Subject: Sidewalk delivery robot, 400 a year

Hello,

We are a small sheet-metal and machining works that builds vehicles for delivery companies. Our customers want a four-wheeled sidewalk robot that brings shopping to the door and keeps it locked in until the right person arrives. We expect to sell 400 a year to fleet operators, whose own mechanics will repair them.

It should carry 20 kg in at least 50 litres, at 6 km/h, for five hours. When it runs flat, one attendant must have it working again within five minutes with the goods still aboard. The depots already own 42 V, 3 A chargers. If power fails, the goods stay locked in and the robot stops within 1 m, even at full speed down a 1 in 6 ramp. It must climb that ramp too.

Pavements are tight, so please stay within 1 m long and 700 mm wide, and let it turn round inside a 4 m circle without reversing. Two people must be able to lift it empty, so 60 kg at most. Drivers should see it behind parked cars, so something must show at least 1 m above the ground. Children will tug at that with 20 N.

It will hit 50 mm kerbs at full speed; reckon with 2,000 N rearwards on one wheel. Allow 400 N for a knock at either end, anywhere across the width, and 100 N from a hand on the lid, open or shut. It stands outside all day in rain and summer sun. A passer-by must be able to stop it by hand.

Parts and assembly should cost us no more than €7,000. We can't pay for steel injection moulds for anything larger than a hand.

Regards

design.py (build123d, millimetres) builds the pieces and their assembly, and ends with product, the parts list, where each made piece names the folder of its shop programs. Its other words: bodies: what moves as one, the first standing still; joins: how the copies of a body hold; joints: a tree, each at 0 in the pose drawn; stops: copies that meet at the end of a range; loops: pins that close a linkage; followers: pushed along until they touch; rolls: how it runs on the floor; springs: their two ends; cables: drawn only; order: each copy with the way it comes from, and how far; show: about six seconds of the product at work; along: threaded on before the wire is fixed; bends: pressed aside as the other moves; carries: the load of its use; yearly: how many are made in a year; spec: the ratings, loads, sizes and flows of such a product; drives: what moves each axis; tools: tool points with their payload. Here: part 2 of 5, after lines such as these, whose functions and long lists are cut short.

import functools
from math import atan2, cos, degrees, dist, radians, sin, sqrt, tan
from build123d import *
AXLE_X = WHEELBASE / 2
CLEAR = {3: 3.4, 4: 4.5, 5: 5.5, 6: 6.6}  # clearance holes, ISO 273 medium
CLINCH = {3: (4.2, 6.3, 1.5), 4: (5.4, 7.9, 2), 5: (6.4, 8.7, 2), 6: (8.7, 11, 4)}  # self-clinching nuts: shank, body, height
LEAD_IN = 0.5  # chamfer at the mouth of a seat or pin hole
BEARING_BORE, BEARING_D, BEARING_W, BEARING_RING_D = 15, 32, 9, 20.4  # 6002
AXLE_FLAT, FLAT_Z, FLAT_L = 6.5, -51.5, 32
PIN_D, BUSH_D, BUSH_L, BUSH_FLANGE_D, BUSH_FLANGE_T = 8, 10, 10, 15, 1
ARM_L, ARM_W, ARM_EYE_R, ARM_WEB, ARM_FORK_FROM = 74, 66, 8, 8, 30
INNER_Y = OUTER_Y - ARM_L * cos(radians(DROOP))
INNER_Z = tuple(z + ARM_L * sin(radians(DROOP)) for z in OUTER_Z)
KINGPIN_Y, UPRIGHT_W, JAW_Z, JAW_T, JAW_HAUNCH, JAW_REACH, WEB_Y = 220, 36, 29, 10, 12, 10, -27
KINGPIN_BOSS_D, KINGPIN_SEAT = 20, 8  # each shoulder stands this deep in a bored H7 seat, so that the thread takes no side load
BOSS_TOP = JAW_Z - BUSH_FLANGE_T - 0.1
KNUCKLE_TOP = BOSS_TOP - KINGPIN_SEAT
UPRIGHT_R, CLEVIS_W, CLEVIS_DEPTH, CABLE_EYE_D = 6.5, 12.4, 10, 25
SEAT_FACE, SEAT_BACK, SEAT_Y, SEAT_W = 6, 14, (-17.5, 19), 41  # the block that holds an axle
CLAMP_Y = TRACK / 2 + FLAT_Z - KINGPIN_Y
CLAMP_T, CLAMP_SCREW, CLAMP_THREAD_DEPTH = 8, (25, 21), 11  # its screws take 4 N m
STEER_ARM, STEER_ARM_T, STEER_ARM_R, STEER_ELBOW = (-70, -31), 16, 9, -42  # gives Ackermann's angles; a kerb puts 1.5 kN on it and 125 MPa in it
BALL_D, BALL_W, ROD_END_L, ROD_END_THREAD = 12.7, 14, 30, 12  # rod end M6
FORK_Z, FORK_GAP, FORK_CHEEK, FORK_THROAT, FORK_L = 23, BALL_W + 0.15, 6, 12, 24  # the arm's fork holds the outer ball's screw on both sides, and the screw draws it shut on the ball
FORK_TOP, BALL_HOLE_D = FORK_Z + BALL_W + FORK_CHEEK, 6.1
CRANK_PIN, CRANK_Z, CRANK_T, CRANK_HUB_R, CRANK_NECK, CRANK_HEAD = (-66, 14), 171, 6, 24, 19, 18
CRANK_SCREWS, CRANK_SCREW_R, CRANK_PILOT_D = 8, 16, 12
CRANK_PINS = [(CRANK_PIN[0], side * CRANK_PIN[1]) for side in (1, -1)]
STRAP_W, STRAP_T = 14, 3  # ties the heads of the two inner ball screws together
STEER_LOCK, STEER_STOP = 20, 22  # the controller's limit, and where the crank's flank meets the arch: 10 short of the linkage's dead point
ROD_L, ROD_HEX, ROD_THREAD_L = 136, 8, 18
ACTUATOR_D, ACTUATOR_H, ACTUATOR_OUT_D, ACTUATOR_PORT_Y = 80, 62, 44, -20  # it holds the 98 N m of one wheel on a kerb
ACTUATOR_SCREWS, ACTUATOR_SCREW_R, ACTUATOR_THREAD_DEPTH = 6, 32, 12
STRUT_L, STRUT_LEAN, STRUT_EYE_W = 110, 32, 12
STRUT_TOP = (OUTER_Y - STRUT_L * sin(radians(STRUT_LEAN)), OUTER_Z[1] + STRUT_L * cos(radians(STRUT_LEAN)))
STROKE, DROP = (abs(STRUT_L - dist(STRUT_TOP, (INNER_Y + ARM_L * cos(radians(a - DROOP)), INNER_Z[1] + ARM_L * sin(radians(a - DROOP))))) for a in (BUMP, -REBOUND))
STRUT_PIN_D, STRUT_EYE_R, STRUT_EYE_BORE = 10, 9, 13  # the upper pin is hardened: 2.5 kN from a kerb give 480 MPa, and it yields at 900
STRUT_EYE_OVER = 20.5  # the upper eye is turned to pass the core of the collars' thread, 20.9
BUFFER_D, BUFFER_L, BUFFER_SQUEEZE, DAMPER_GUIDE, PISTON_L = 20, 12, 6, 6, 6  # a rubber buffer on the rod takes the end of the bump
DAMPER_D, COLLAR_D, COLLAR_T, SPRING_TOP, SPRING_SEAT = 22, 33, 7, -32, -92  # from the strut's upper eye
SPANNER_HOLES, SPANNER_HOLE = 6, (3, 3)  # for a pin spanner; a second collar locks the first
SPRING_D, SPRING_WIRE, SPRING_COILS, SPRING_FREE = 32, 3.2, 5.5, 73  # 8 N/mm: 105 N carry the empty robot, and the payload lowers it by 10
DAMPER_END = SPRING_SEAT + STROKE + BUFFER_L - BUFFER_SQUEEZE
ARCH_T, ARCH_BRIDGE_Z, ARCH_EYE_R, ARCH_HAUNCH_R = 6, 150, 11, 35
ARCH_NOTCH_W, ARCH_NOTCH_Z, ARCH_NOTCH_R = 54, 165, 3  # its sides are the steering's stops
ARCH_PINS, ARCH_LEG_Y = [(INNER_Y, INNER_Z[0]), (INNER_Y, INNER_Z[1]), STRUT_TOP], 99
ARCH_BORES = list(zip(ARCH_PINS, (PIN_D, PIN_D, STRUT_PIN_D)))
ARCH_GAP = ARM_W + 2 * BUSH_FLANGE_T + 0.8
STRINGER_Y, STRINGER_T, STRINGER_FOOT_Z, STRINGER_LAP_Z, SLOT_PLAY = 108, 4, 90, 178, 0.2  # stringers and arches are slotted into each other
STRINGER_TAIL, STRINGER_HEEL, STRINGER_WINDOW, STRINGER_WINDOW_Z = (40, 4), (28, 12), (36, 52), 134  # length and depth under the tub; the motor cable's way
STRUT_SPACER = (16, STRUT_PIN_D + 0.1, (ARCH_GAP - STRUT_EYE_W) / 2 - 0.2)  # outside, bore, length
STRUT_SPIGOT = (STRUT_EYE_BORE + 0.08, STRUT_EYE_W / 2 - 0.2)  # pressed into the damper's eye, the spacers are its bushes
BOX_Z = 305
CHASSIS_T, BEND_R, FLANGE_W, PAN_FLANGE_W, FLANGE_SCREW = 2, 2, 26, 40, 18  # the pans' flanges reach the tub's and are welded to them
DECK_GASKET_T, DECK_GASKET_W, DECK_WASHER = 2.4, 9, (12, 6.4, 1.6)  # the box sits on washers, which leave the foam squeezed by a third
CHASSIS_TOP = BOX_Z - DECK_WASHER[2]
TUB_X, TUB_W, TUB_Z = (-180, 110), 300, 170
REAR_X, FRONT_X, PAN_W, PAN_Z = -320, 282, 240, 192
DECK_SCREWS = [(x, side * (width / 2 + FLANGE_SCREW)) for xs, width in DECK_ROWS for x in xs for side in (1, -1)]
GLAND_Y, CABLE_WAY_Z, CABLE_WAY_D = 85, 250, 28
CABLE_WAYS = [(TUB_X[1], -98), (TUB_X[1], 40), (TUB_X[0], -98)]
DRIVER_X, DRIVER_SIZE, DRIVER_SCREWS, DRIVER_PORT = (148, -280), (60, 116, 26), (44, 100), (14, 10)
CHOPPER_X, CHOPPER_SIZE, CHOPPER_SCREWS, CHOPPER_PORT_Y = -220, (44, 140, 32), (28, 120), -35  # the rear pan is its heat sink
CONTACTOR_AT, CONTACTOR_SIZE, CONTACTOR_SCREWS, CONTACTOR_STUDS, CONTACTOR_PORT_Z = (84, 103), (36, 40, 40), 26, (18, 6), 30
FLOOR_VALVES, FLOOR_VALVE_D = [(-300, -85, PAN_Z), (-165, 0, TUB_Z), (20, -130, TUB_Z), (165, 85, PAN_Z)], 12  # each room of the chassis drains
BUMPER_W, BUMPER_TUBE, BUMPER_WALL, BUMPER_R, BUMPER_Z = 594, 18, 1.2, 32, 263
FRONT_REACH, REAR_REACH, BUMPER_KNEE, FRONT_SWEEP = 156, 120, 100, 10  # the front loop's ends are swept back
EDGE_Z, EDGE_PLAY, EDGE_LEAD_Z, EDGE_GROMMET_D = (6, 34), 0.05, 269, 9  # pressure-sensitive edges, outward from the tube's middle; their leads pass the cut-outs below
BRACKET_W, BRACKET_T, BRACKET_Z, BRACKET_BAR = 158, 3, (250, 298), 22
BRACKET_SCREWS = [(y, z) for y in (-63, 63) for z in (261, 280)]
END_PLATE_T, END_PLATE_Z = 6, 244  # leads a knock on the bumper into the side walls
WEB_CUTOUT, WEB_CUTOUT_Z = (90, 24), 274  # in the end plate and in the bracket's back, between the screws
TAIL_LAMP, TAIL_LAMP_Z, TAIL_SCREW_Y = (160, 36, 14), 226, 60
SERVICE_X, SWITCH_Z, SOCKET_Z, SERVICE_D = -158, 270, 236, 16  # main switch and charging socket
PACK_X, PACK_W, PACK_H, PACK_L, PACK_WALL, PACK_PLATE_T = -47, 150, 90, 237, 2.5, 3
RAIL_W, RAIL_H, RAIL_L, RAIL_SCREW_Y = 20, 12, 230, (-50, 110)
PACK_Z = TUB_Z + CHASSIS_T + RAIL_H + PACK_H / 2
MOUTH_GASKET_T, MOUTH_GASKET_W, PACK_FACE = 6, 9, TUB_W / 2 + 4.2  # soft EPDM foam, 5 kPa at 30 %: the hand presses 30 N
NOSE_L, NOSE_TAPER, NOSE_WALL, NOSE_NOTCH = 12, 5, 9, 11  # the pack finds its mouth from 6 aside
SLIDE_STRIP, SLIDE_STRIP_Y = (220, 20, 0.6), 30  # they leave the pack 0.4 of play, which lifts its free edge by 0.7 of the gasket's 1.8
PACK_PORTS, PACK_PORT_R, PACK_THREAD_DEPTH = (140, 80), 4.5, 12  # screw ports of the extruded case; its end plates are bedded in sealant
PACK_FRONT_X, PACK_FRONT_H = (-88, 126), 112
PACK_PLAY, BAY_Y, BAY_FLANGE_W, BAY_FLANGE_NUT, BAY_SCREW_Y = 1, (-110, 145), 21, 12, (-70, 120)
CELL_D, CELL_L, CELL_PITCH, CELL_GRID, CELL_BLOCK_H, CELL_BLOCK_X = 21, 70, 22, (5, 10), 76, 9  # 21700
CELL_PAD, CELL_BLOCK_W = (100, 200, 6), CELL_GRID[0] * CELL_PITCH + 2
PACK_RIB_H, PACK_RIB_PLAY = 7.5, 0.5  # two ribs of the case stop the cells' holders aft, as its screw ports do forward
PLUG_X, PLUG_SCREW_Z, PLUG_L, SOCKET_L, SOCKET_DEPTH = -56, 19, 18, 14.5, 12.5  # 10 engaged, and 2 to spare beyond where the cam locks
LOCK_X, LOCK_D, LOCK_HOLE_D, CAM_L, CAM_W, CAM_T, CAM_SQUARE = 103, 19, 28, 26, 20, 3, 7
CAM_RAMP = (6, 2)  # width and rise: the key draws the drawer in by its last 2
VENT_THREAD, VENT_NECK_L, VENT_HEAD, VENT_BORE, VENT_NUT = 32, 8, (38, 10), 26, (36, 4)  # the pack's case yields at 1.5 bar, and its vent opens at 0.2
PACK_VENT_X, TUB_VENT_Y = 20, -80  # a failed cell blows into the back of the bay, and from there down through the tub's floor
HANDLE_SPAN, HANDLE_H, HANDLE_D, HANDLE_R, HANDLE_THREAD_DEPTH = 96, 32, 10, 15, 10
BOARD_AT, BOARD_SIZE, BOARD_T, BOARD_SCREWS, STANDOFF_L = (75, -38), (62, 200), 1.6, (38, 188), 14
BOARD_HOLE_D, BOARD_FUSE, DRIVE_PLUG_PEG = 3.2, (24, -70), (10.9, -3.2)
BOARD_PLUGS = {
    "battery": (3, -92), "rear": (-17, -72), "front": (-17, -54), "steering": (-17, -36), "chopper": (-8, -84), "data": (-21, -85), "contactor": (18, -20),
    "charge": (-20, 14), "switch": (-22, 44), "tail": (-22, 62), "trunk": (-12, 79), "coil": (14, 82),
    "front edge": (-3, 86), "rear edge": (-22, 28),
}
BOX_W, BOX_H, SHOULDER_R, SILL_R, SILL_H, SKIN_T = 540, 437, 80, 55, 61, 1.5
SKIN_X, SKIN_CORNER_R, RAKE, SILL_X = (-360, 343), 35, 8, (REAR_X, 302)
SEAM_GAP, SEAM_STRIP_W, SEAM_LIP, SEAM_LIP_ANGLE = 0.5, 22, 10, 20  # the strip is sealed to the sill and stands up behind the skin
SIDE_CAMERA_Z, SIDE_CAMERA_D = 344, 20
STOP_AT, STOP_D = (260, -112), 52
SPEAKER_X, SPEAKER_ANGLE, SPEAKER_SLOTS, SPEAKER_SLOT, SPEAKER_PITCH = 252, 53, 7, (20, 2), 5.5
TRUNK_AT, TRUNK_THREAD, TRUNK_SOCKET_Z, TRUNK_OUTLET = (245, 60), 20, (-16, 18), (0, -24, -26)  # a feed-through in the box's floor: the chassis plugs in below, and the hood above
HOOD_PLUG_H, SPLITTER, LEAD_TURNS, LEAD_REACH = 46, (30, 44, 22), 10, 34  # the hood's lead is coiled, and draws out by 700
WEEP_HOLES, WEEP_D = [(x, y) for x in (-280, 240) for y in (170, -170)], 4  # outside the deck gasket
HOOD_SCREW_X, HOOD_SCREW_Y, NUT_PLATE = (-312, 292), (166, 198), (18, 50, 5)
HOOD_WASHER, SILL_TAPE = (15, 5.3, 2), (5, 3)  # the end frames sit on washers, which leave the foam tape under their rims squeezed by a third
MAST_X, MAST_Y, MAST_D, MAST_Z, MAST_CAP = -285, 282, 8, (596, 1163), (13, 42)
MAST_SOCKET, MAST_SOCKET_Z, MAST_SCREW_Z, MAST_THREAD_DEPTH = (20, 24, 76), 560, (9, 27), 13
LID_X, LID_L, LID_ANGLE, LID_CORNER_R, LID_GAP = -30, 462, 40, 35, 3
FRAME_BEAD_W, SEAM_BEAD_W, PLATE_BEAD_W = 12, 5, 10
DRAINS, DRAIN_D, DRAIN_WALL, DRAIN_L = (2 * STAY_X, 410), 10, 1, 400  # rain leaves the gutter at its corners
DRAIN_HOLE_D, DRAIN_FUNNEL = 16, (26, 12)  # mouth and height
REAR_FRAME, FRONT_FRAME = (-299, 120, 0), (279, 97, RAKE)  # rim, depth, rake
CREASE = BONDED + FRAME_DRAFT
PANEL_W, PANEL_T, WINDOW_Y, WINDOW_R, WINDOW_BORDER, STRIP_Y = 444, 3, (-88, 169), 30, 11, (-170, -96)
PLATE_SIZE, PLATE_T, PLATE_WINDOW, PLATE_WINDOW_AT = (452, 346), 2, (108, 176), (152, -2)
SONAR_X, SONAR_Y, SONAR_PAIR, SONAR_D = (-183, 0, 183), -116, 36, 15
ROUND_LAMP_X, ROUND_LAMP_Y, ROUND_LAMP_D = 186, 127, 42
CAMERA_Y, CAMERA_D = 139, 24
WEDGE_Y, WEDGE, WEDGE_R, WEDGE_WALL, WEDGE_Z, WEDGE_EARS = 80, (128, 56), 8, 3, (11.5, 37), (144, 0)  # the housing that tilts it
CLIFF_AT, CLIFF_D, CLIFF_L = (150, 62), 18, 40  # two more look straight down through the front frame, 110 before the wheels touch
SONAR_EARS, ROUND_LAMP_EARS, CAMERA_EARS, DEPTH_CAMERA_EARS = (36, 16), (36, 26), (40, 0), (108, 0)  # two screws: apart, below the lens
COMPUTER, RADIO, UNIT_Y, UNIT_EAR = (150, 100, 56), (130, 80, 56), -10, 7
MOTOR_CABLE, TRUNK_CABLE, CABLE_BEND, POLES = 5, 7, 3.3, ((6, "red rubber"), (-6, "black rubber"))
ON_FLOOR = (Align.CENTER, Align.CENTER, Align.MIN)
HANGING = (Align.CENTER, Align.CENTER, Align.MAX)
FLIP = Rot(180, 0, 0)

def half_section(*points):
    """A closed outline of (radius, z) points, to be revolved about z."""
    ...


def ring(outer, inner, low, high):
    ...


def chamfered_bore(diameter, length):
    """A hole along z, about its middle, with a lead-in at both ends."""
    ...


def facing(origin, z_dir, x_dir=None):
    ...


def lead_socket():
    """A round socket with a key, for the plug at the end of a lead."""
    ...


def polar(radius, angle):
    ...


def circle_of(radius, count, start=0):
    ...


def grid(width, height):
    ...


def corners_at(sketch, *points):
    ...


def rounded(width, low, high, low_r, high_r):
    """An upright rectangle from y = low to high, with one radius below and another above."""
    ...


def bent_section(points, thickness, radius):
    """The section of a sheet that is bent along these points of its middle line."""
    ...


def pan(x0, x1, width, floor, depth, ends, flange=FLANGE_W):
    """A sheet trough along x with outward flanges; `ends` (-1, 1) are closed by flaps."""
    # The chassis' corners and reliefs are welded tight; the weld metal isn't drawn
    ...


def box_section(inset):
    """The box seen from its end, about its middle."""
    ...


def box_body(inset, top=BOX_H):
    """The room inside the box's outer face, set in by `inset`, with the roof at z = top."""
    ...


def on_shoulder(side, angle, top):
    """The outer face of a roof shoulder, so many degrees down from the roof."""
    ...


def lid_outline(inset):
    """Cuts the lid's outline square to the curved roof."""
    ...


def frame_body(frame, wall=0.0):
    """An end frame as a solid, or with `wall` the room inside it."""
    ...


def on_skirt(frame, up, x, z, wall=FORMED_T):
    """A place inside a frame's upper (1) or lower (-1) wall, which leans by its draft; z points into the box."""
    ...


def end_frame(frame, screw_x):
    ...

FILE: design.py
def knuckle_arm():
    """The steering arm seen from above: straight back, then inboard to the track rod."""
    with BuildSketch() as arm:
        SlotCenterPoint(((STEER_ELBOW - SEAT_BACK + 4) / 2, 0), (STEER_ELBOW, 0), 2 * STEER_ARM_R)
        SlotCenterPoint(((STEER_ELBOW + STEER_ARM[0]) / 2, STEER_ARM[1] / 2), STEER_ARM, 2 * STEER_ARM_R)
        with Locations((-SEAT_BACK, SEAT_Y[0])):
            Rectangle(SEAT_BACK + SEAT_FACE, SEAT_Y[1] - SEAT_Y[0], align=Align.MIN)
        fillet(corners_at(arm.sketch_local, (-SEAT_BACK, STEER_ARM_R), (-SEAT_BACK, -STEER_ARM_R), (STEER_ELBOW + 4, -STEER_ARM_R)), UPRIGHT_R)
    return arm.sketch


def knuckle_fork():
    """The end of the steering arm, which stands higher and is slotted for the rod end."""
    leg = (Vector(STEER_ELBOW, 0) - Vector(STEER_ARM)).normalized()
    with BuildSketch() as fork:
        SlotCenterPoint(Vector(STEER_ARM) + leg * FORK_L / 2, STEER_ARM, 2 * STEER_ARM_R)
    return fork.sketch


def make_knuckle():
    """The left one; y points outboard."""
    with BuildPart() as knuckle:
        with Locations((-SEAT_BACK, SEAT_Y[0], 0)):
            Box(SEAT_BACK + SEAT_FACE, SEAT_Y[1] - SEAT_Y[0], 2 * KNUCKLE_TOP, align=(Align.MIN, Align.MIN, Align.CENTER))
        extrude(Pos(0, 0, KNUCKLE_TOP) * knuckle_arm(), -STEER_ARM_T)
        extrude(Pos(0, 0, KNUCKLE_TOP) * knuckle_fork(), FORK_TOP - KNUCKLE_TOP)
        with Locations((STEER_ARM[0], STEER_ARM[1] + FORK_THROAT, FORK_Z)):
            Box(2 * FORK_L, 2 * FORK_L, FORK_GAP, align=(Align.CENTER, Align.MAX, Align.MIN), mode=Mode.SUBTRACT)
        with Locations(Pos(), FLIP):
            add(ring(KINGPIN_BOSS_D, 0, KNUCKLE_TOP, BOSS_TOP))
            with Locations((0, 0, BOSS_TOP)):
                CounterSinkHole(PIN_D / 2, PIN_D / 2 + LEAD_IN, KINGPIN_SEAT, 90)
        with Locations((SEAT_FACE, 0, 0)):  # room for the clamp between the bosses
            Box(KINGPIN_BOSS_D, KINGPIN_BOSS_D, SEAT_W, align=(Align.MIN, Align.CENTER, Align.CENTER), mode=Mode.SUBTRACT)
        with Locations(Rot(90, 0, 0)):
            Hole(BEARING_BORE / 2)
        with Locations((0, 0), STEER_ARM):
            Hole(3)  # M6, for the kingpin screws and the ball's screw
        with Locations((*STEER_ARM, FORK_TOP)):
            Hole(BALL_HOLE_D / 2, FORK_CHEEK)
        with Locations(Pos(SEAT_FACE, CLAMP_Y, 0) * Rot(0, 90, 0)), Locations(*grid(*CLAMP_SCREW)):
            Hole(2.5, CLAMP_THREAD_DEPTH)  # M5
            Hole(2.1, CLAMP_THREAD_DEPTH + 3)
    return knuckle.part


def make_right_knuckle():
    with BuildPart() as knuckle:
        add(make_knuckle())
        mirror(about=Plane.XZ, mode=Mode.REPLACE)
    return knuckle.part


def make_axle_clamp():
    with BuildPart() as clamp:
        with BuildSketch():
            RectangleRounded(UPRIGHT_W, FLAT_L - 0.4, 2)
            with Locations(*grid(*CLAMP_SCREW)):
                Circle(CLEAR[5] / 2, mode=Mode.SUBTRACT)
        extrude(amount=CLAMP_T)
    return clamp.part


def make_strut_spacer():
    """Its shoulder lies on z = 0, and its spigot points up."""
    (outer, bore, length), (spigot, depth) = STRUT_SPACER, STRUT_SPIGOT
    with BuildPart() as part:
        add(ring(outer, 0, -length, 0))
        add(ring(spigot, 0, 0, depth))
        chamfer(part.edges().group_by(Axis.Z)[-1], LEAD_IN)
        Hole(bore / 2)
    return part.part


def make_spring_collar():
    with BuildPart() as collar:
        Cylinder(COLLAR_D / 2, COLLAR_T, align=ON_FLOOR)
        chamfer(collar.edges().group_by(Axis.Z)[-1], 0.3)
        Hole(DAMPER_D / 2)  # M22 x 1
        with PolarLocations(COLLAR_D / 2, SPANNER_HOLES), Locations(Pos(0, 0, COLLAR_T / 2) * Rot(0, 90, 0)):
            Hole(SPANNER_HOLE[0] / 2, SPANNER_HOLE[1])
    return collar.part


def make_spring():
    return ring(SPRING_D, SPRING_D - 2 * SPRING_WIRE, 0, SPRING_TOP - SPRING_SEAT)


def make_track_rod():
    with BuildPart() as rod:
        with BuildSketch():
            RegularPolygon(ROD_HEX / 2, 6, major_radius=False)
        extrude(amount=ROD_L / 2 - ROD_THREAD_L, both=True)
        Cylinder(3, ROD_L)  # M6
        ends = rod.edges().group_by(Axis.Z)
        chamfer(ends[0] + ends[-1], 0.7)
    return rod.part


def crank_flank(y):
    """Where the crank's tapered flank is y from its middle; at either stop that flank lies flat on the side of the arch's notch."""
    return (y * cos(radians(STEER_STOP)) - ARCH_NOTCH_W / 2) / sin(radians(STEER_STOP)), y


def make_steering_crank():
    side = [(0, CRANK_HUB_R), crank_flank(CRANK_HUB_R), crank_flank(CRANK_NECK / 2), (CRANK_PIN[0], CRANK_NECK / 2)]
    with BuildPart() as crank:
        with BuildSketch() as outline:
            Circle(CRANK_HUB_R)
            Polygon(*side, *[(x, -y) for x, y in side[::-1]], align=None)
            with Locations((CRANK_PIN[0], 0)):
                SlotCenterToCenter(2 * CRANK_PIN[1], CRANK_HEAD, rotation=90)
            fillet([v for v in outline.vertices() if abs(abs(v.Y) - CRANK_NECK / 2) < 0.01], 2.5)
            Circle(CRANK_PILOT_D / 2, mode=Mode.SUBTRACT)
            with PolarLocations(CRANK_SCREW_R, CRANK_SCREWS):
                Circle(CLEAR[5] / 2, mode=Mode.SUBTRACT)
            with Locations(*CRANK_PINS):
                Circle(3, mode=Mode.SUBTRACT)  # M6
        extrude(amount=CRANK_T)
    return crank.part


def make_ball_strap():
    with BuildPart() as strap:
        with BuildSketch():
            with Locations((CRANK_PIN[0], 0)):
                SlotCenterToCenter(2 * CRANK_PIN[1], STRAP_W, rotation=90)
            with Locations(*CRANK_PINS):
                Circle(BALL_HOLE_D / 2, mode=Mode.SUBTRACT)
        extrude(amount=STRAP_T)
    return strap.part


def damper_eye(z, radius):
    with BuildPart() as eye:
        with Locations(Pos(0, 0, z) * Rot(0, 90, 0)):
            Cylinder(radius, STRUT_EYE_W)
    return eye.part


def make_damper_tube():
    """Hangs from its eye at the origin; the piston meets its guide on the rebound, and its far end once the buffer is squeezed by half."""
    guide = DAMPER_END + DAMPER_GUIDE
    with BuildPart() as tube:
        add(damper_eye(0, STRUT_EYE_R))
        Cylinder(STRUT_EYE_OVER / 2, 3 * STRUT_EYE_R, mode=Mode.INTERSECT)
        add(ring(10, 0, -13, 0))
        add(ring(DAMPER_D, 0, DAMPER_END, -12))
        add(ring(16, 0, guide, guide + DROP + PISTON_L + STROKE), mode=Mode.SUBTRACT)
        add(ring(8.06, 0, DAMPER_END, guide), mode=Mode.SUBTRACT)
        with Locations(Rot(0, 90, 0)):
            add(chamfered_bore(STRUT_EYE_BORE, STRUT_EYE_W), mode=Mode.SUBTRACT)
    return tube.part


def make_damper_rod():
    piston = DAMPER_END + DAMPER_GUIDE + DROP
    with BuildPart() as rod:
        add(damper_eye(-STRUT_L, ARM_EYE_R))
        add(ring(8, 0, -STRUT_L, piston))
        add(ring(COLLAR_D, 0, SPRING_SEAT - 3, SPRING_SEAT))
        add(ring(15.94, 0, piston, piston + PISTON_L))
        with Locations(Pos(0, 0, -STRUT_L) * Rot(0, 90, 0)):
            add(chamfered_bore(PIN_D, STRUT_EYE_W), mode=Mode.SUBTRACT)
    return rod.part


def make_rod_end():
    with BuildPart() as housing:
        Cylinder(10, 6.75)
        shank = half_section((0, 8), (3, 8), (5, 13), (5, ROD_END_L), (3, ROD_END_L), (3, ROD_END_L - ROD_END_THREAD), (0, ROD_END_L - ROD_END_THREAD))
        revolve(Rot(0, 90, 0) * shank, Axis.X)
        Sphere(BALL_D / 2 + 0.02, mode=Mode.SUBTRACT)
    return housing.part


def make_rod_end_ball():
    with BuildPart() as ball:
        Sphere(BALL_D / 2)
        Cylinder(4.3, BALL_W)
        Hole(3.02)
    return ball.part


ACTUATOR_HOLES = circle_of(ACTUATOR_SCREW_R, ACTUATOR_SCREWS, 90)
OUTPUT_Z = CRANK_Z + CRANK_T - PAN_Z - CHASSIS_T  # the output's face, from the case's


def make_actuator_case():
    with BuildPart() as case:
        Cylinder(ACTUATOR_D / 2, ACTUATOR_H, align=ON_FLOOR)
        chamfer(case.edges().group_by(Axis.Z)[-1], 4)
        Hole(ACTUATOR_OUT_D / 2 + 0.03, 10)
        add(ring(ACTUATOR_OUT_D + 8, 0, 6, 10), mode=Mode.SUBTRACT)
        with Locations(*ACTUATOR_HOLES):
            Hole(2.5, ACTUATOR_THREAD_DEPTH)
        with Locations((0, ACTUATOR_PORT_Y, ACTUATOR_H)):
            add(lead_socket())
    return case.part


def make_actuator_output():
    with BuildPart() as output:
        add(ring(ACTUATOR_OUT_D, 0, OUTPUT_Z, 6.03))
        add(ring(ACTUATOR_OUT_D + 7.9, 0, 6.03, 9.97))
        add(ring(CRANK_PILOT_D - 0.04, 0, OUTPUT_Z - 2, OUTPUT_Z))
        with Locations((0, 0, OUTPUT_Z)), PolarLocations(CRANK_SCREW_R, CRANK_SCREWS):
            Hole(2.5, ACTUATOR_THREAD_DEPTH)
    return output.part


# ================================================================ Chassis
def upright_holes(x, spots):
    """Places for holes through a wall that stands across the robot at x."""
    return [Pos(x, y, z) * Rot(0, 90, 0) for y, z in spots]


def valve_holes(x0, x1):
    return [valve for valve in FLOOR_VALVES if x0 < valve[0] < x1]


def deck_holes(x0, x1):
    return [(x, y, CHASSIS_TOP) for x, y in DECK_SCREWS if x0 < x < x1]


RAIL_SCREWS = [(PACK_X + side * (PACK_W - RAIL_W) / 2, y) for side in (1, -1) for y in RAIL_SCREW_Y]
BAY_W, BAY_H = PACK_W + 2 * (PACK_PLAY + CHASSIS_T), RAIL_H + PACK_H + PACK_PLAY + CHASSIS_T
BAY_SCREWS = [(PACK_X + side * (BAY_W / 2 + BAY_FLANGE_NUT), y) for side in (1, -1) for y in BAY_SCREW_Y]
BOARD_HOLES = [(x * BOARD_SCREWS[0] / 2, y * BOARD_SCREWS[1] / 2) for x in (-1, 1) for y in (-1, 0, 1)]
STANDOFFS = [(BOARD_AT[0] + x, BOARD_AT[1] + y) for x, y in BOARD_HOLES]
CONTACTOR_HOLES = [(0, side * CONTACTOR_SCREWS / 2) for side in (1, -1)]
LEFT_WALL = Plane((0, TUB_W / 2, 0), (1, 0, 0), (0, -1, 0))  # x forward and y up


def make_tub():
    with BuildPart() as tub:
        add(pan(*TUB_X, TUB_W, TUB_Z, CHASSIS_TOP - TUB_Z, (-1, 1)))
        with BuildSketch(LEFT_WALL):
            with Locations((PACK_X, PACK_Z)):  # the drawer's mouth and the lock's keyhole
                RectangleRounded(PACK_W + 2 * PACK_PLAY, PACK_H + 2 * PACK_PLAY, 3)
                with Locations((LOCK_X, 0)):
                    Circle(LOCK_HOLE_D / 2)
                    SlotCenterPoint((0, CAM_L / 2 - 3), (0, 0), CAM_W + 2)
            with Locations((SERVICE_X, SWITCH_Z), (SERVICE_X, SOCKET_Z)):
                Circle(SERVICE_D / 2 + 0.1)
        extrude(amount=CHASSIS_T, mode=Mode.SUBTRACT)
        with Locations(*[Pos(x, y, CABLE_WAY_Z) * Rot(0, 90, 0) for x, y in CABLE_WAYS]):
            Hole(CABLE_WAY_D / 2, 3)
        with Locations(*deck_holes(*TUB_X)):
            Hole(CLEAR[5] / 2, 3)
        with Locations((0, 0, TUB_Z)):
            with Locations(*RAIL_SCREWS, *BAY_SCREWS):
                Hole(CLEAR[4] / 2, 3)
            with Locations(CONTACTOR_AT), Locations(*CONTACTOR_HOLES):
                Hole(CLEAR[4] / 2, 3)
            with Locations(*STANDOFFS):
                Hole(2.1, 3)
            with Locations((PACK_X, TUB_VENT_Y)):
                Hole(VENT_THREAD / 2 + 0.15, 3)
        with Locations(*valve_holes(*TUB_X)):
            Hole(FLOOR_VALVE_D / 2, 3)
    return tub.part


def axle_pan(x0, x1, end, driver_x):
    with BuildPart() as part:
        add(pan(x0, x1, PAN_W, PAN_Z, CHASSIS_TOP - PAN_Z, (end,), PAN_FLANGE_W))
        with Locations(*valve_holes(x0, x1)):
            Hole(FLOOR_VALVE_D / 2, 3)
        with Locations(*deck_holes(x0, x1)):
            Hole(CLEAR[5] / 2, 3)
        with Locations(*upright_holes(x1 if end > 0 else x0, [(0, EDGE_LEAD_Z)])):
            Hole(EDGE_GROMMET_D / 2, 3)
        with Locations(*upright_holes(x1 if end > 0 else x0, BRACKET_SCREWS)):
            Hole(CLEAR[6] / 2, 3)
        with Locations((end * AXLE_X, GLAND_Y, PAN_Z), (end * AXLE_X, -GLAND_Y, PAN_Z)):
            Hole(6.1, 3)
        with Locations((driver_x, 0, PAN_Z)), Locations(*grid(*DRIVER_SCREWS)):
            Hole(CLEAR[4] / 2, 3)
    return part.part


def make_front_pan():
    with BuildPart() as front:
        add(axle_pan(TUB_X[1], FRONT_X, 1, DRIVER_X[0]))
        with Locations((AXLE_X, 0, PAN_Z)):
            Hole(ACTUATOR_OUT_D / 2 + 1, 3)
            with Locations(*ACTUATOR_HOLES):
                Hole(CLEAR[5] / 2, 3)
    return front.part


def make_rear_pan():
    with BuildPart() as rear:
        add(axle_pan(REAR_X, TUB_X[0], -1, DRIVER_X[1]))
        with Locations(*upright_holes(REAR_X, [(TAIL_SCREW_Y, TAIL_LAMP_Z + 8), (-TAIL_SCREW_Y, TAIL_LAMP_Z + 8)])):
            Hole(CLEAR[4] / 2, 3)
        with Locations(*upright_holes(REAR_X, [(0, TAIL_LAMP_Z + 8)])):
            Hole(4, 3)
        with Locations((CHOPPER_X, 0, PAN_Z)), Locations(*grid(*CHOPPER_SCREWS)):
            Hole(CLEAR[4] / 2, 3)
    return rear.part


def make_end_plate():
    """Drawn as seen from the end, with y up from the ground."""
    with BuildPart() as plate:
        with BuildSketch():
            with Locations((0, END_PLATE_Z)):
                Rectangle(PAN_W - 2 * CHASSIS_T - 0.4, CHASSIS_TOP - END_PLATE_Z, align=(Align.CENTER, Align.MIN))
            with Locations(*BRACKET_SCREWS):
                Circle(CLINCH[6][0] / 2, mode=Mode.SUBTRACT)
            with Locations((0, WEB_CUTOUT_Z)):
                SlotOverall(*WEB_CUTOUT, mode=Mode.SUBTRACT)
        extrude(amount=END_PLATE_T)
    return plate.part


def make_arch():
    """A cross plate under an axle pan, drawn as seen from the front; it carries both wishbones and the strut of each side."""
    wall, edge, r = PAN_W / 2 + 0.2, INNER_Y + ARCH_EYE_R, ARCH_EYE_R
    haunch = (ARCH_LEG_Y, ARCH_BRIDGE_Z)
    with BuildPart() as arch:
        with BuildSketch() as half:
            bridge = [(wall, PAN_Z), (ARCH_NOTCH_W / 2, PAN_Z), (ARCH_NOTCH_W / 2, ARCH_NOTCH_Z), (0, ARCH_NOTCH_Z), (0, ARCH_BRIDGE_Z), haunch]
            leg = [(ARCH_LEG_Y, INNER_Z[0] - r), (edge, INNER_Z[0] - r), (STRUT_TOP[0] + r, INNER_Z[1]), (STRUT_TOP[0] + r, STRUT_TOP[1] + r), (wall, STRUT_TOP[1] + r)]
            Polygon(*bridge, *leg, align=None)
            fillet(corners_at(half.sketch_local, *leg[:4]), r - 2)
            fillet(corners_at(half.sketch_local, haunch), ARCH_HAUNCH_R)
            fillet(corners_at(half.sketch_local, bridge[2]), ARCH_NOTCH_R)
            with Locations((STRINGER_Y, PAN_Z)):
                Rectangle(STRINGER_T + SLOT_PLAY, 2 * (PAN_Z - STRINGER_LAP_Z), mode=Mode.SUBTRACT)
            mirror(about=Plane.YZ)
        extrude(amount=ARCH_T / 2, both=True)
        for (y, z), diameter in ARCH_BORES:
            with Locations((y, z, ARCH_T / 2), (-y, z, ARCH_T / 2)):
                CounterSinkHole(diameter / 2, diameter / 2 + LEAD_IN, ARCH_T, 90)
    return arch.part


def stringer(tub):
    """A plate on edge under a pan, drawn from the side with x from the axle toward the tub's end at `tub`.

    It spaces the two arches and boxes their legs, and its tail leads a kerb's thrust into the tub's floor.
    """
    gap, outside, heel_z = ARCH_GAP / 2, ARCH_GAP / 2 + ARCH_T, TUB_Z - STRINGER_HEEL[1]
    tail = [(tub, PAN_Z), (tub, TUB_Z), (tub + STRINGER_TAIL[0], TUB_Z), (tub + STRINGER_TAIL[0], TUB_Z - STRINGER_TAIL[1]), (tub, heel_z)]
    if tub - STRINGER_HEEL[0] > outside:  # the track rod passes here
        heel = [(tub - STRINGER_HEEL[0], STRINGER_LAP_Z)]
    else:
        heel = [(outside + SLOT_PLAY, heel_z), (outside + SLOT_PLAY, STRINGER_LAP_Z)]
    web = [(gap, STRINGER_LAP_Z), (gap, STRINGER_FOOT_Z), (-gap, STRINGER_FOOT_Z), (-gap, STRINGER_LAP_Z)]
    with BuildPart() as plate:
        with BuildSketch():
            Polygon(*tail, *heel, *web, (-outside, STRINGER_LAP_Z), (-outside, PAN_Z), align=None)
            with Locations((0, STRINGER_WINDOW_Z)):
                RectangleRounded(*STRINGER_WINDOW, 12, mode=Mode.SUBTRACT)
        extrude(amount=STRINGER_T / 2, both=True)
    return plate.part


def make_front_stringer():
    return stringer(AXLE_X - TUB_X[1])


def make_rear_stringer():
    return stringer(AXLE_X + TUB_X[0])


def make_deck_gasket():
    """One band on the top of the chassis' walls, inside the deck screws."""
    pans, length = ((FRONT_X + REAR_X) / 2, 0), FRONT_X - REAR_X
    tub, tub_length = (sum(TUB_X) / 2, 0), TUB_X[1] - TUB_X[0] + DECK_GASKET_W - CHASSIS_T
    with BuildPart() as gasket:
        with BuildSketch():
            for inset, mode in ((0, Mode.ADD), (DECK_GASKET_W, Mode.SUBTRACT)):
                for middle, along_x, width in ((pans, length, PAN_W), (tub, tub_length, TUB_W)):
                    with Locations(middle):
                        RectangleRounded(along_x - 2 * inset, width + 2 * (BEND_R + DECK_GASKET_W - inset), 3, mode=mode)
        extrude(amount=DECK_GASKET_T)
    return gasket.part


def bumper_leg(sweep_back):
    """From the knee to where the hairpin's bend begins."""
    return ((BUMPER_W - BUMPER_TUBE) / 2 - BUMPER_KNEE) / cos(radians(sweep_back)) - BUMPER_R


def bumper_half(sweep_back, play=0.0):
    """A hairpin of tube along x, with z outward; two of them are butt-welded into a loop.

    With `play` it is solid and that much thicker all round, to be cut from what sits on it.
    """
    end = Plane(Pos(BUMPER_KNEE, 0, 0) * Rot(0, sweep_back, 0) * Pos(bumper_leg(sweep_back), 0, 0))
    with BuildPart() as half:
        with BuildLine():
            for y in (BUMPER_R, -BUMPER_R):
                if sweep_back:
                    FilletPolyline((0, y, 0), (BUMPER_KNEE, y, 0), end.from_local_coords((0, y)), radius=BUMPER_R)
                else:
                    Line((0, y, 0), end.from_local_coords((0, y)))
            ThreePointArc(*[end.from_local_coords(polar(BUMPER_R, angle)) for angle in (90, 0, -90)])
        with BuildSketch(Plane.YZ):
            with Locations((BUMPER_R, 0)):
                Circle(BUMPER_TUBE / 2 + play)
                if not play:
                    Circle(BUMPER_TUBE / 2 - BUMPER_WALL, mode=Mode.SUBTRACT)
        sweep()
    return half.part


def make_front_bumper_half():
    return bumper_half(FRONT_SWEEP)


def make_rear_bumper_half():
    return bumper_half(0)


def bumper_edge(sweep_back, low):
    """In its loop's axes, with y up from `low` to the loop's top; its back is hollowed to sit on the tube."""
    lean, end, top = radians(sweep_back), BUMPER_W / 2, BUMPER_R + BUMPER_TUBE / 2
    back, front = ([(BUMPER_KNEE + z * tan(lean / 2), z), (end, z / cos(lean) - (end - BUMPER_KNEE) * tan(lean))] for z in EDGE_Z)
    right, half = front + back[::-1], bumper_half(sweep_back, EDGE_PLAY)
    with BuildPart() as edge:
        with BuildSketch(Plane.XZ) as plan:
            Polygon(*right, *[(-x, z) for x, z in right[::-1]], align=None)
            fillet(corners_at(plan.sketch_local, front[1], (-front[1][0], front[1][1])), 12)
        extrude(amount=2 * BUMPER_R, both=True)
        extrude(rounded(BUMPER_W + 2, low, top, 18, 18), BUMPER_W, both=True, mode=Mode.INTERSECT)
        for turn in (0, 180):
            add(Rot(0, 0, turn) * half, mode=Mode.SUBTRACT)
    return edge.part


def make_front_bumper_edge():
    return bumper_edge(FRONT_SWEEP, -BUMPER_R - BUMPER_TUBE / 2)


def make_rear_bumper_edge():
    """It leaves the lower tube bare, so that the tail lamp shows."""
    return bumper_edge(0, 0)


def bumper_bracket(reach):
    """x from the chassis wall outward, z from the middle of the loop."""
    low, high = (z - BUMPER_Z for z in BRACKET_Z)
    tip, side = reach + 2, (BRACKET_W - BRACKET_T) / 2
    neck = tip - BRACKET_BAR
    with BuildPart() as bracket:
        middle = [(tip, side), (BRACKET_T / 2, side), (BRACKET_T / 2, -side), (tip, -side)]
        extrude(bent_section(middle, BRACKET_T, BRACKET_T), 2 * BUMPER_R, both=True)
        with BuildSketch(Plane.XZ) as outline:
            Polygon((0, low), (20, low), (neck, BUMPER_R - 22), (neck, -BUMPER_R), (tip, -BUMPER_R), (tip, high), (0, high), align=None)
            fillet(corners_at(outline.sketch_local, (neck, BUMPER_R - 22)), 12)
            with Locations((reach, BUMPER_R), (reach, -BUMPER_R)):
                Circle(BUMPER_TUBE / 2, mode=Mode.SUBTRACT)
        extrude(amount=BRACKET_W, both=True, mode=Mode.INTERSECT)
        with Locations(*upright_holes(0, [(y, z - BUMPER_Z) for y, z in BRACKET_SCREWS])):
            Hole(CLEAR[6] / 2, 4)
        with BuildSketch(Plane.YZ):
            with Locations((0, WEB_CUTOUT_Z - BUMPER_Z)):
                SlotOverall(*WEB_CUTOUT)
        extrude(amount=BRACKET_T, mode=Mode.SUBTRACT)
    return bracket.part


def make_front_bumper_bracket():
    return bumper_bracket(FRONT_REACH)


def make_rear_bumper_bracket():
    return bumper_bracket(REAR_REACH)


def finned_case(length, width, height, fins):
    """The aluminium case of an electronic unit, standing on z = 0."""
    with BuildPart() as case:
        with BuildSketch():
            RectangleRounded(length, width, 4)
        extrude(amount=height)
        with Locations((0, 0, height)), GridLocations(length / (fins + 2), 0, fins, 1):
            Box(length / (fins + 2) - 2, width, height / 4, align=HANGING, mode=Mode.SUBTRACT)
    return case.part


def driver_port(end, side):
    """One of a motor controller's four sockets; z points out of it."""
    return facing((end * DRIVER_PORT[0], side * DRIVER_SIZE[1] / 2, DRIVER_PORT[1]), (0, side, 0))


def make_motor_controller():
    with BuildPart() as controller:
        add(finned_case(*DRIVER_SIZE, 7))
        with Locations(*grid(*DRIVER_SCREWS)):
            Hole(2, 9)
        with Locations(*[driver_port(end, side) for end, side in grid(2, 2)]):
            add(lead_socket())
    return controller.part

def make_brake_chopper():
    with BuildPart() as chopper:
        with BuildSketch():
            RectangleRounded(*CHOPPER_SIZE[:2], 4)
        extrude(amount=CHOPPER_SIZE[2])
        with Locations(*grid(*CHOPPER_SCREWS)):
            Hole(2, 9)
        with Locations((0, CHOPPER_PORT_Y, CHOPPER_SIZE[2])):
            add(lead_socket())
    return chopper.part


CONTACTOR_PORT = facing((0, -CONTACTOR_SIZE[1] / 2, CONTACTOR_PORT_Z), (0, -1, 0))  # coil and mirror contact


def make_contactor():
    with BuildPart() as contactor:
        with BuildSketch():
            RectangleRounded(*CONTACTOR_SIZE[:2], 6)
        extrude(amount=CONTACTOR_SIZE[2])
        with Locations(*CONTACTOR_HOLES):
            Hole(2, 9)
        with Locations((0, 0, CONTACTOR_SIZE[2])), GridLocations(CONTACTOR_STUDS[0], 0, 2, 1):
            Cylinder(5, CONTACTOR_STUDS[1], align=ON_FLOOR)
        with Locations(CONTACTOR_PORT):
            add(lead_socket())
    return contactor.part


def make_tail_lamp():
    with BuildPart() as lamp:
        with BuildSketch():
            RectangleRounded(*TAIL_LAMP[:2], 10)
        extrude(amount=TAIL_LAMP[2])
        fillet(lamp.edges().group_by(Axis.Z)[-1], 4)
        with Locations((TAIL_SCREW_Y, 8), (-TAIL_SCREW_Y, 8)):
            Hole(2, 9)
    return lamp.part


def make_power_board():
    with BuildPart() as board:
        with BuildSketch():
            RectangleRounded(*BOARD_SIZE, 3)
            with Locations(*BOARD_HOLES):
                Circle(BOARD_HOLE_D / 2, mode=Mode.SUBTRACT)
            with Locations(BOARD_FUSE):  # pegs of the fuse holder and of the drives' plugs
                Circle(1.2, mode=Mode.SUBTRACT)
            with Locations(*[BOARD_PLUGS[drive] for drive in ("rear", "front", "steering")]), Locations(*ears([(0, DRIVE_PLUG_PEG[1])], 2 * DRIVE_PLUG_PEG[0])):
                Circle(1.5, mode=Mode.SUBTRACT)
        extrude(amount=BOARD_T)
    return board.part


# ================================================================ Battery drawer: x forward, y up and z inward from the back of its front wall
def make_battery_bay():
    """Drawn open side up, x along the drawer; it is fitted upside down."""
    with BuildPart() as bay:
        add(pan(*BAY_Y, BAY_W, -BAY_H, BAY_H, (-1,), BAY_FLANGE_W))
        with Locations(*[(y, x - PACK_X) for x, y in BAY_SCREWS]):
            Hole(CLINCH[4][0] / 2, 3)
        with Locations(*upright_holes(BAY_Y[0], [(PLUG_X, -RAIL_H - PACK_H / 2)])):
            Box(26, 12, 6, mode=Mode.SUBTRACT)
            with Locations((PLUG_SCREW_Z, 0), (-PLUG_SCREW_Z, 0)):
                Hole(CLEAR[3] / 2, 3)
    return bay.part


def make_rail():
    with BuildPart() as rail:
        with BuildSketch(Plane.YZ):  # the end at the mouth is a lead-in
            Polygon((0, 0), (-RAIL_L, 0), (-RAIL_L, RAIL_H), (-RAIL_H, RAIL_H), align=None)
        extrude(amount=RAIL_W / 2, both=True)
        with Locations(*[(0, y - BAY_Y[1]) for y in RAIL_SCREW_Y]):
            Hole(2)  # M4
    return rail.part


def pack_section():
    with BuildSketch() as section:
        RectangleRounded(PACK_W, PACK_H, 3)
        with BuildSketch(mode=Mode.SUBTRACT) as room:
            Rectangle(PACK_W - 2 * PACK_WALL, PACK_H - 2 * PACK_WALL)
            with Locations(*grid(*PACK_PORTS)):
                Circle(PACK_PORT_R, mode=Mode.SUBTRACT)
            with Locations((CELL_BLOCK_X - CELL_BLOCK_W / 2 - PACK_RIB_PLAY, 0)), GridLocations(0, PACK_H - 2 * PACK_WALL - PACK_RIB_H, 1, 2):
                Rectangle(PACK_WALL, PACK_RIB_H, align=(Align.MAX, Align.CENTER), mode=Mode.SUBTRACT)
            fillet(room.vertices(), 1)
        with Locations(*grid(*PACK_PORTS)):
            Circle(3.3 / 2, mode=Mode.SUBTRACT)
    return section.sketch


def make_pack_case():
    with BuildPart() as case:
        extrude(pack_section(), PACK_L)
        with Locations((0, 0, 0), (0, 0, PACK_L)), Locations(*grid(*PACK_PORTS)):
            Hole(2, PACK_THREAD_DEPTH)  # M4
    return case.part


def pack_front_outline():
    with BuildSketch() as outline:
        with Locations((sum(PACK_FRONT_X) / 2, 0)):
            RectangleRounded(PACK_FRONT_X[1] - PACK_FRONT_X[0], PACK_FRONT_H, 8)
    return outline.sketch


def make_pack_front():
    with BuildPart() as front:
        with BuildSketch():
            add(pack_front_outline())
            with Locations(*grid(*PACK_PORTS)):
                Circle(CLEAR[4] / 2, mode=Mode.SUBTRACT)
            with Locations((HANDLE_SPAN / 2, 0), (-HANDLE_SPAN / 2, 0)):
                Circle(CLEAR[5] / 2, mode=Mode.SUBTRACT)
            with Locations((LOCK_X, 0)):
                add(lock_section(0.2), mode=Mode.SUBTRACT)
        extrude(amount=-PACK_PLATE_T)
    return front.part


def make_pack_back():
    with BuildPart() as back:
        with BuildSketch():
            RectangleRounded(PACK_W, PACK_H, 3)
            with Locations(*grid(*PACK_PORTS)):
                Circle(CLEAR[4] / 2, mode=Mode.SUBTRACT)
            with Locations((PLUG_X, 0)):
                Rectangle(12, 26, mode=Mode.SUBTRACT)
                with Locations((0, PLUG_SCREW_Z), (0, -PLUG_SCREW_Z)):
                    Circle(CLEAR[3] / 2, mode=Mode.SUBTRACT)
            with Locations((PACK_VENT_X, 0)):
                Circle(VENT_THREAD / 2 + 0.15, mode=Mode.SUBTRACT)
        extrude(amount=PACK_PLATE_T)
    return back.part


def make_relief_vent():
    """Its head bears on the outside of the wall, at z = 0; a sprung disc shuts its bore, and lifts to the ports in its rim."""
    diameter, height = VENT_HEAD
    with BuildPart() as vent:
        add(ring(diameter, 0, 0, height))
        chamfer(vent.edges().group_by(Axis.Z)[-1], 1)
        add(ring(VENT_THREAD, VENT_BORE, -VENT_NECK_L, 0))
        with PolarLocations(diameter / 2, 6), Locations((0, 0, height / 2)):
            Box(diameter - VENT_BORE, 11, height - 4, mode=Mode.SUBTRACT)
    return vent.part


def make_pack_nose():
    """A tapered frame on the pack's back, notched for the four screws."""
    with BuildPart() as nose:
        for z, less in ((0, 0), (NOSE_L, 2 * NOSE_TAPER)):
            with BuildSketch(Plane.XY.offset(z)):
                RectangleRounded(PACK_W - less, PACK_H - less, 3)
        loft()
        with BuildSketch():
            RectangleRounded(PACK_W - 2 * NOSE_WALL, PACK_H - 2 * NOSE_WALL, 14)
            with Locations(*grid(PACK_W, PACK_H)):
                RectangleRounded(2 * NOSE_NOTCH, 2 * NOSE_NOTCH, 5)
        extrude(amount=NOSE_L, mode=Mode.SUBTRACT)
    return nose.part


def make_slide_strip():
    with BuildPart() as strip:
        with BuildSketch():
            RectangleRounded(*SLIDE_STRIP[:2], 4)
        extrude(amount=SLIDE_STRIP[2])
    return strip.part


def make_mouth_gasket():
    with BuildPart() as gasket:
        with BuildSketch():
            add(pack_front_outline())
            offset(amount=-1)
            offset(pack_front_outline(), amount=-1 - MOUTH_GASKET_W, mode=Mode.SUBTRACT)
        extrude(amount=-MOUTH_GASKET_T)
    return gasket.part


def make_handle():
    with BuildPart() as handle:
        with BuildLine(Plane.XZ):
            FilletPolyline((-HANDLE_SPAN / 2, 0), (-HANDLE_SPAN / 2, HANDLE_H), (HANDLE_SPAN / 2, HANDLE_H), (HANDLE_SPAN / 2, 0), radius=HANDLE_R)
        with BuildSketch():
            with Locations((-HANDLE_SPAN / 2, 0)):
                Circle(HANDLE_D / 2)
        sweep()
        with Locations((HANDLE_SPAN / 2, 0), (-HANDLE_SPAN / 2, 0)):
            Hole(2.5, HANDLE_THREAD_DEPTH)  # M5
            Hole(2.1, HANDLE_THREAD_DEPTH + 3)
    return handle.part


def make_cell_block():
    """Fifty 21700 cells, upright between two holders."""
    with BuildPart() as block:
        with Locations(Rot(90, 0, 0)):
            with GridLocations(CELL_PITCH, CELL_PITCH, *CELL_GRID):
                Cylinder(CELL_D / 2, CELL_L)
            with Locations((0, 0, (CELL_BLOCK_H - 6) / 2), (0, 0, (6 - CELL_BLOCK_H) / 2)):
                Box(CELL_BLOCK_W, PACK_L - 0.6, 6)
    return block.part


def make_management_board():
    with BuildPart() as unit:
        Box(10, CELL_BLOCK_H - 8, 120, align=(Align.MAX, Align.CENTER, Align.CENTER))
    return unit.part


def make_cell_pad():
    with BuildPart() as pad:
        Box(*CELL_PAD, align=ON_FLOOR)
    return pad.part


def blind_mate(nose, length, hollow):
    """One half of the drawer's connector: a flange on z = 0, its wire side through the wall, and its nose."""
    with BuildPart() as half:
        Box(18, 46, 6, align=ON_FLOOR)
        Box(11.6, 25.6, 5, align=HANGING)
        Box(*nose, length, align=ON_FLOOR)
        if hollow:
            with Locations((0, 0, length)):
                Box(*hollow, align=HANGING, mode=Mode.SUBTRACT)
        else:
            chamfer(half.edges().group_by(Axis.Z)[-1], 2 * PACK_PLAY)  # gathers the drawer's play
        with Locations((0, PLUG_SCREW_Z), (0, -PLUG_SCREW_Z)):
            Hole(1.5)
    return half.part


def lock_section(play):
    """Cam lock to the usual 19 x 16 double-D."""
    with BuildSketch() as section:
        Circle((LOCK_D + play) / 2)
        Rectangle(16 + play, 2 * LOCK_D, mode=Mode.INTERSECT)
    return section.sketch


CAM_Z = PACK_FACE - TUB_W / 2 + CHASSIS_T + 0.05


def make_lock_housing():
    with BuildPart() as housing:
        extrude(Pos(0, 0, -PACK_PLATE_T) * lock_section(0), PACK_PLATE_T + CAM_Z - 0.3)
        add(ring(23, 0, -PACK_PLATE_T - 6, -PACK_PLATE_T))
        Hole(6.03)
        with BuildSketch(Plane.XY.offset(-PACK_PLATE_T - 4.5)):  # the plug's pin runs a quarter turn here
            Circle(9)
            Polygon((-1, -1), (10, -1), (10, 10), (-1, 10), align=None, mode=Mode.INTERSECT)
        extrude(amount=3, mode=Mode.SUBTRACT)
    return housing.part


def make_lock_plug():
    with BuildPart() as plug:
        add(ring(12, 0, -PACK_PLATE_T - 6, CAM_Z))
        with Locations((0, 0, CAM_Z)):
            Box(CAM_SQUARE, CAM_SQUARE, CAM_T - 0.1, align=ON_FLOOR)
            Hole(2, 7)
        with Locations((7, 0, -PACK_PLATE_T - 3)):
            Box(3, 2, 2.9)
        with Locations((0, 0, -PACK_PLATE_T - 6)):  # keyway
            Box(8, 1.8, 4, align=ON_FLOOR, mode=Mode.SUBTRACT)
    return plug.part


def cam_blank():
    with BuildPart() as blank:
        with BuildSketch():
            SlotCenterPoint(((CAM_L - CAM_W / 2) / 2, 0), (0, 0), CAM_W)
            Rectangle(CAM_SQUARE + 0.2, CAM_SQUARE + 0.2, mode=Mode.SUBTRACT)
        extrude(amount=CAM_T)
    return blank.part


def make_lock_cam():
    with BuildPart() as cam:
        add(cam_blank())
        with BuildSketch(Plane.YZ):  # the ramp on its leading edge faces the tub's wall
            Polygon((-CAM_W / 2, 0), (CAM_RAMP[0] - CAM_W / 2, 0), (-CAM_W / 2, CAM_RAMP[1]), align=None)
        extrude(amount=CAM_L, both=True, mode=Mode.SUBTRACT)
    return cam.part


# ================================================================ Box
NUT_PLATE_HOLES = [(0, y - sum(HOOD_SCREW_Y) / 2) for y in HOOD_SCREW_Y]
HOOD_SCREWS = [(x, side * y) for x in HOOD_SCREW_X for side in (1, -1) for y in HOOD_SCREW_Y]
FLOOR_GROMMETS = [(LID_X + x, y) for x, y in grid(*DRAINS)]
CLIFF_HOLES = [on_skirt(FRONT_FRAME, -1, side * CLIFF_AT[0], CLIFF_AT[1]) for side in (1, -1)]


def make_skin():
    """Roof and both sides in one rolled sheet; the livery is a printed wrap."""
    front_top = SKIN_X[1] - (BOX_H + 1 - SILL_H) * tan(radians(RAKE))
    with BuildPart() as skin:
        with BuildSketch(Plane.XZ) as side:
            Polygon((SKIN_X[0], SILL_H), (SKIN_X[1], SILL_H), (front_top, BOX_H + 1), (SKIN_X[0], BOX_H + 1), align=None)
            fillet(side.vertices().group_by(Axis.Y)[0], SKIN_CORNER_R)
        extrude(amount=BOX_W, both=True)
        add(box_body(0), mode=Mode.INTERSECT)
        add(box_body(SKIN_T), mode=Mode.SUBTRACT)
        with Locations((LID_X, 0, BOX_H)):
            add(lid_outline(0), mode=Mode.SUBTRACT)
        with Locations(Pos(0, 0, SIDE_CAMERA_Z) * Rot(90, 0, 0)):
            Hole(SIDE_CAMERA_D / 2 + 0.2, BOX_W)
        with Locations((*STOP_AT, BOX_H)):
            Hole(11.15, 3)  # IEC 60947-5-1, 22.3
        with BuildSketch(Plane(Pos(SPEAKER_X, 0, 0) * on_shoulder(-1, SPEAKER_ANGLE, BOX_H))):
            with GridLocations(SPEAKER_PITCH, 0, SPEAKER_SLOTS, 1):
                SlotOverall(*SPEAKER_SLOT, rotation=90)
        extrude(amount=5, both=True, mode=Mode.SUBTRACT)
        with Locations(*[Pos(MAST_X, BOX_W / 2, MAST_SOCKET_Z - BOX_Z + z) * Rot(90, 0, 0) for z in MAST_SCREW_Z]):
            Hole(CLEAR[5] / 2, 3)
    return skin.part


def make_belly():
    """The box's floor, rolled up into the two grey sills."""
    with BuildPart() as belly:
        with Locations((sum(SILL_X) / 2, 0, 0)):
            Box(SILL_X[1] - SILL_X[0], BOX_W + 2, SILL_H - SEAM_GAP, align=ON_FLOOR)
        add(box_body(0), mode=Mode.INTERSECT)
        add(box_body(SKIN_T), mode=Mode.SUBTRACT)
        for points, diameter in ((DECK_SCREWS, CLINCH[5][0]), (HOOD_SCREWS, CLEAR[5]), (FLOOR_GROMMETS, DRAIN_HOLE_D), ([TRUNK_AT], TRUNK_THREAD + 0.2), (WEEP_HOLES, WEEP_D)):
            with Locations(*points):
                Hole(diameter / 2, 3)
    return belly.part


def make_seam_strip():
    """Along x, with y up and z inward; its lip guides the skin as the hood comes down."""
    out, inward = polar(SEAM_LIP, SEAM_LIP_ANGLE)
    middle = [(0, SKIN_T / 2), (SEAM_STRIP_W, SKIN_T / 2), (SEAM_STRIP_W + out, SKIN_T / 2 + inward)]
    with BuildPart() as strip:
        extrude(Plane.YZ * bent_section(middle, SKIN_T, SKIN_T), (FRONT_FRAME[0] - REAR_FRAME[0]) / 2 - 2, both=True)
    return strip.part


def make_trunk_socket():
    with BuildPart() as socket:
        add(ring(TRUNK_THREAD, 0, TRUNK_SOCKET_Z[0], SKIN_T))
        add(ring(TRUNK_THREAD + 6, 0, SKIN_T, SKIN_T + 2))
        add(ring(TRUNK_THREAD, 0, SKIN_T + 2, TRUNK_SOCKET_Z[1]))
    return socket.part


def make_trunk_plug():
    with BuildPart() as plug:
        add(ring(TRUNK_THREAD + 5, 0, TRUNK_OUTLET[2] - 8, TRUNK_SOCKET_Z[0] + 9))
        add(ring(TRUNK_THREAD, 0, TRUNK_SOCKET_Z[0] - 1, 0), mode=Mode.SUBTRACT)
        with Locations(Pos(TRUNK_OUTLET) * Rot(-90, 0, 0)):
            Cylinder(TRUNK_CABLE, -TRUNK_OUTLET[1], align=ON_FLOOR)
    return plug.part


def make_hood_plug():
    with BuildPart() as plug:
        add(ring(TRUNK_THREAD + 5, 0, TRUNK_SOCKET_Z[1] - 9, TRUNK_SOCKET_Z[1] + 10))
        add(ring(TRUNK_THREAD, 0, 0, TRUNK_SOCKET_Z[1] + 1), mode=Mode.SUBTRACT)
        add(ring(2 * TRUNK_CABLE, 0, TRUNK_SOCKET_Z[1] + 10, HOOD_PLUG_H))
    return plug.part


SPLITTER_PORTS = [facing((x * SPLITTER[0] / 2, y * SPLITTER[1] / 2, -SPLITTER[2] * 2 / 3), (x, y, 0)) for x, y in ((1, 0), (0, -1))]  # to the computer, and to the stop button


def make_lead_splitter():
    """Hangs under the roof; the coiled lead is moulded into its underside."""
    with BuildPart() as splitter:
        with BuildSketch():
            RectangleRounded(*SPLITTER[:2], 4)
        extrude(amount=-SPLITTER[2])
        with Locations(*SPLITTER_PORTS):
            add(lead_socket())
    return splitter.part


def make_nut_plate():
    with BuildPart() as plate:
        with BuildSketch():
            RectangleRounded(*NUT_PLATE[:2], 2)
            with Locations(*NUT_PLATE_HOLES):
                Circle(2.5, mode=Mode.SUBTRACT)  # M5
        extrude(amount=NUT_PLATE[2])
    return plate.part


def make_rear_frame():
    return end_frame(REAR_FRAME, HOOD_SCREW_X[0])


def make_front_frame():
    with BuildPart() as frame:
        add(end_frame(FRONT_FRAME, HOOD_SCREW_X[1]))
        with Locations(*CLIFF_HOLES):
            Hole(CLIFF_D / 2 + 0.25, 5)
    return frame.part


def rim_band(thickness, width):
    """Lines the inside of skin and belly round an end frame's rim."""
    with BuildPart() as band:
        extrude(box_section(SKIN_T), width)
        extrude(box_section(SKIN_T + thickness), width, mode=Mode.SUBTRACT)
    return band.part


def frame_bead(frame, skin_x):
    """Bonds an end frame's rim into the skin, and runs on along the skin's edge, where it closes the seam."""
    sill, lap = SILL_H - BOX_H / 2, abs(skin_x - frame[0])
    with BuildSketch() as skin:
        Polygon((sill, -lap), (sill, lap), (sill + BOX_H, lap - BOX_H * tan(radians(frame[2]))), (sill + BOX_H, -lap), align=None)
        fillet(corners_at(skin.sketch_local, (sill, lap)), SKIN_CORNER_R)
    with BuildSketch() as unglued:
        offset(skin.sketch, amount=-SEAM_BEAD_W)
        Rectangle(2 * BOX_H, 2 * FRAME_BEAD_W, mode=Mode.SUBTRACT)
    with BuildPart() as bead:
        add(rim_band(CREASE - SKIN_T, lap))
        extrude(Plane.YZ * skin.sketch, BOX_W, both=True, mode=Mode.INTERSECT)
        extrude(Plane.YZ * unglued.sketch, BOX_W, both=True, mode=Mode.SUBTRACT)
        add(frame_body(frame), mode=Mode.SUBTRACT)
    return bead.part


def make_front_frame_bead():
    return frame_bead(FRONT_FRAME, SKIN_X[1])


def make_rear_frame_bead():
    return frame_bead(REAR_FRAME, SKIN_X[0])


def make_sill_tape():
    """Stuck to the belly, it carries the seal on from one end of a frame's bead to the other."""
    with BuildPart() as tape:
        add(rim_band(SILL_TAPE[1], SILL_TAPE[0]))
        split(bisect_by=Plane.XZ.offset(BOX_H / 2 - SILL_H), keep=Keep.TOP)
    return tape.part


ROUND_LAMPS = [(side * ROUND_LAMP_X, ROUND_LAMP_Y) for side in (1, -1)]
SONARS = [(x, SONAR_Y) for x in SONAR_X]
TRANSDUCERS = [(x + side * SONAR_PAIR / 2, y) for x, y in SONARS for side in (1, -1)]


def window_border():
    """The fine line round the dark field of a window."""
    return rounded(PANEL_W - 2 * WINDOW_BORDER, WINDOW_Y[0] + WINDOW_BORDER, WINDOW_Y[1] - WINDOW_BORDER, 6, WINDOW_R - WINDOW_BORDER)


def wedge_outline(more):
    with BuildSketch() as outline:
        RectangleRounded(WEDGE[0] + 2 * more, WEDGE[1] + 2 * more, WEDGE_R + more)
    return outline.sketch


def sensor_holes(front):
    with BuildSketch() as holes:
        with Locations(*ROUND_LAMPS):
            Circle(ROUND_LAMP_D / 2 + 0.3)
        with Locations((0, CAMERA_Y)):
            Circle(CAMERA_D / 2 + 0.3)
        if front:
            with Locations((0, WEDGE_Y)):
                add(wedge_outline(0.4))
    return holes.sketch


def window(front):
    with BuildPart() as part:
        extrude(rounded(PANEL_W, *WINDOW_Y, 4, WINDOW_R), PANEL_T)
        extrude(sensor_holes(front), PANEL_T, mode=Mode.SUBTRACT)
        with BuildSketch(Plane.XY.offset(PANEL_T)):
            offset(window_border(), amount=0.1)
            offset(window_border(), amount=-0.1, mode=Mode.SUBTRACT)
        extrude(amount=-0.3, mode=Mode.SUBTRACT)
    return part.part


def make_rear_window():
    return window(front=False)


def make_front_window():
    return window(front=True)


def make_sonar_strip():
    with BuildPart() as strip:
        extrude(rounded(PANEL_W, *STRIP_Y, 8, 4), PANEL_T)
        with Locations(*TRANSDUCERS):
            Hole(SONAR_D / 2 + 0.3)
    return strip.part


def ears(spots, pitch, upright=False):
    return [(x, y + side * pitch / 2) if upright else (x + side * pitch / 2, y) for x, y in spots for side in (1, -1)]


def unit_screws(size):
    return grid(size[0] + 2 * UNIT_EAR, size[1] - 2 * UNIT_EAR)


def sensor_screws(spots, pitch, drop):
    return ears([(x, y - drop) for x, y in spots], pitch)


def plate_screws(front):
    """All M3 screws of a sensor plate."""
    spots = sensor_screws(SONARS, *SONAR_EARS) + sensor_screws(ROUND_LAMPS, *ROUND_LAMP_EARS) + sensor_screws([(0, CAMERA_Y)], *CAMERA_EARS)
    spots += [(x, y + UNIT_Y) for x, y in unit_screws(COMPUTER if front else RADIO)]
    return spots + (sensor_screws([(0, WEDGE_Y)], *WEDGE_EARS) if front else [])


def plate_outline():
    return rounded(PLATE_SIZE[0], -PLATE_SIZE[1] / 2, PLATE_SIZE[1] / 2, 12, 30)
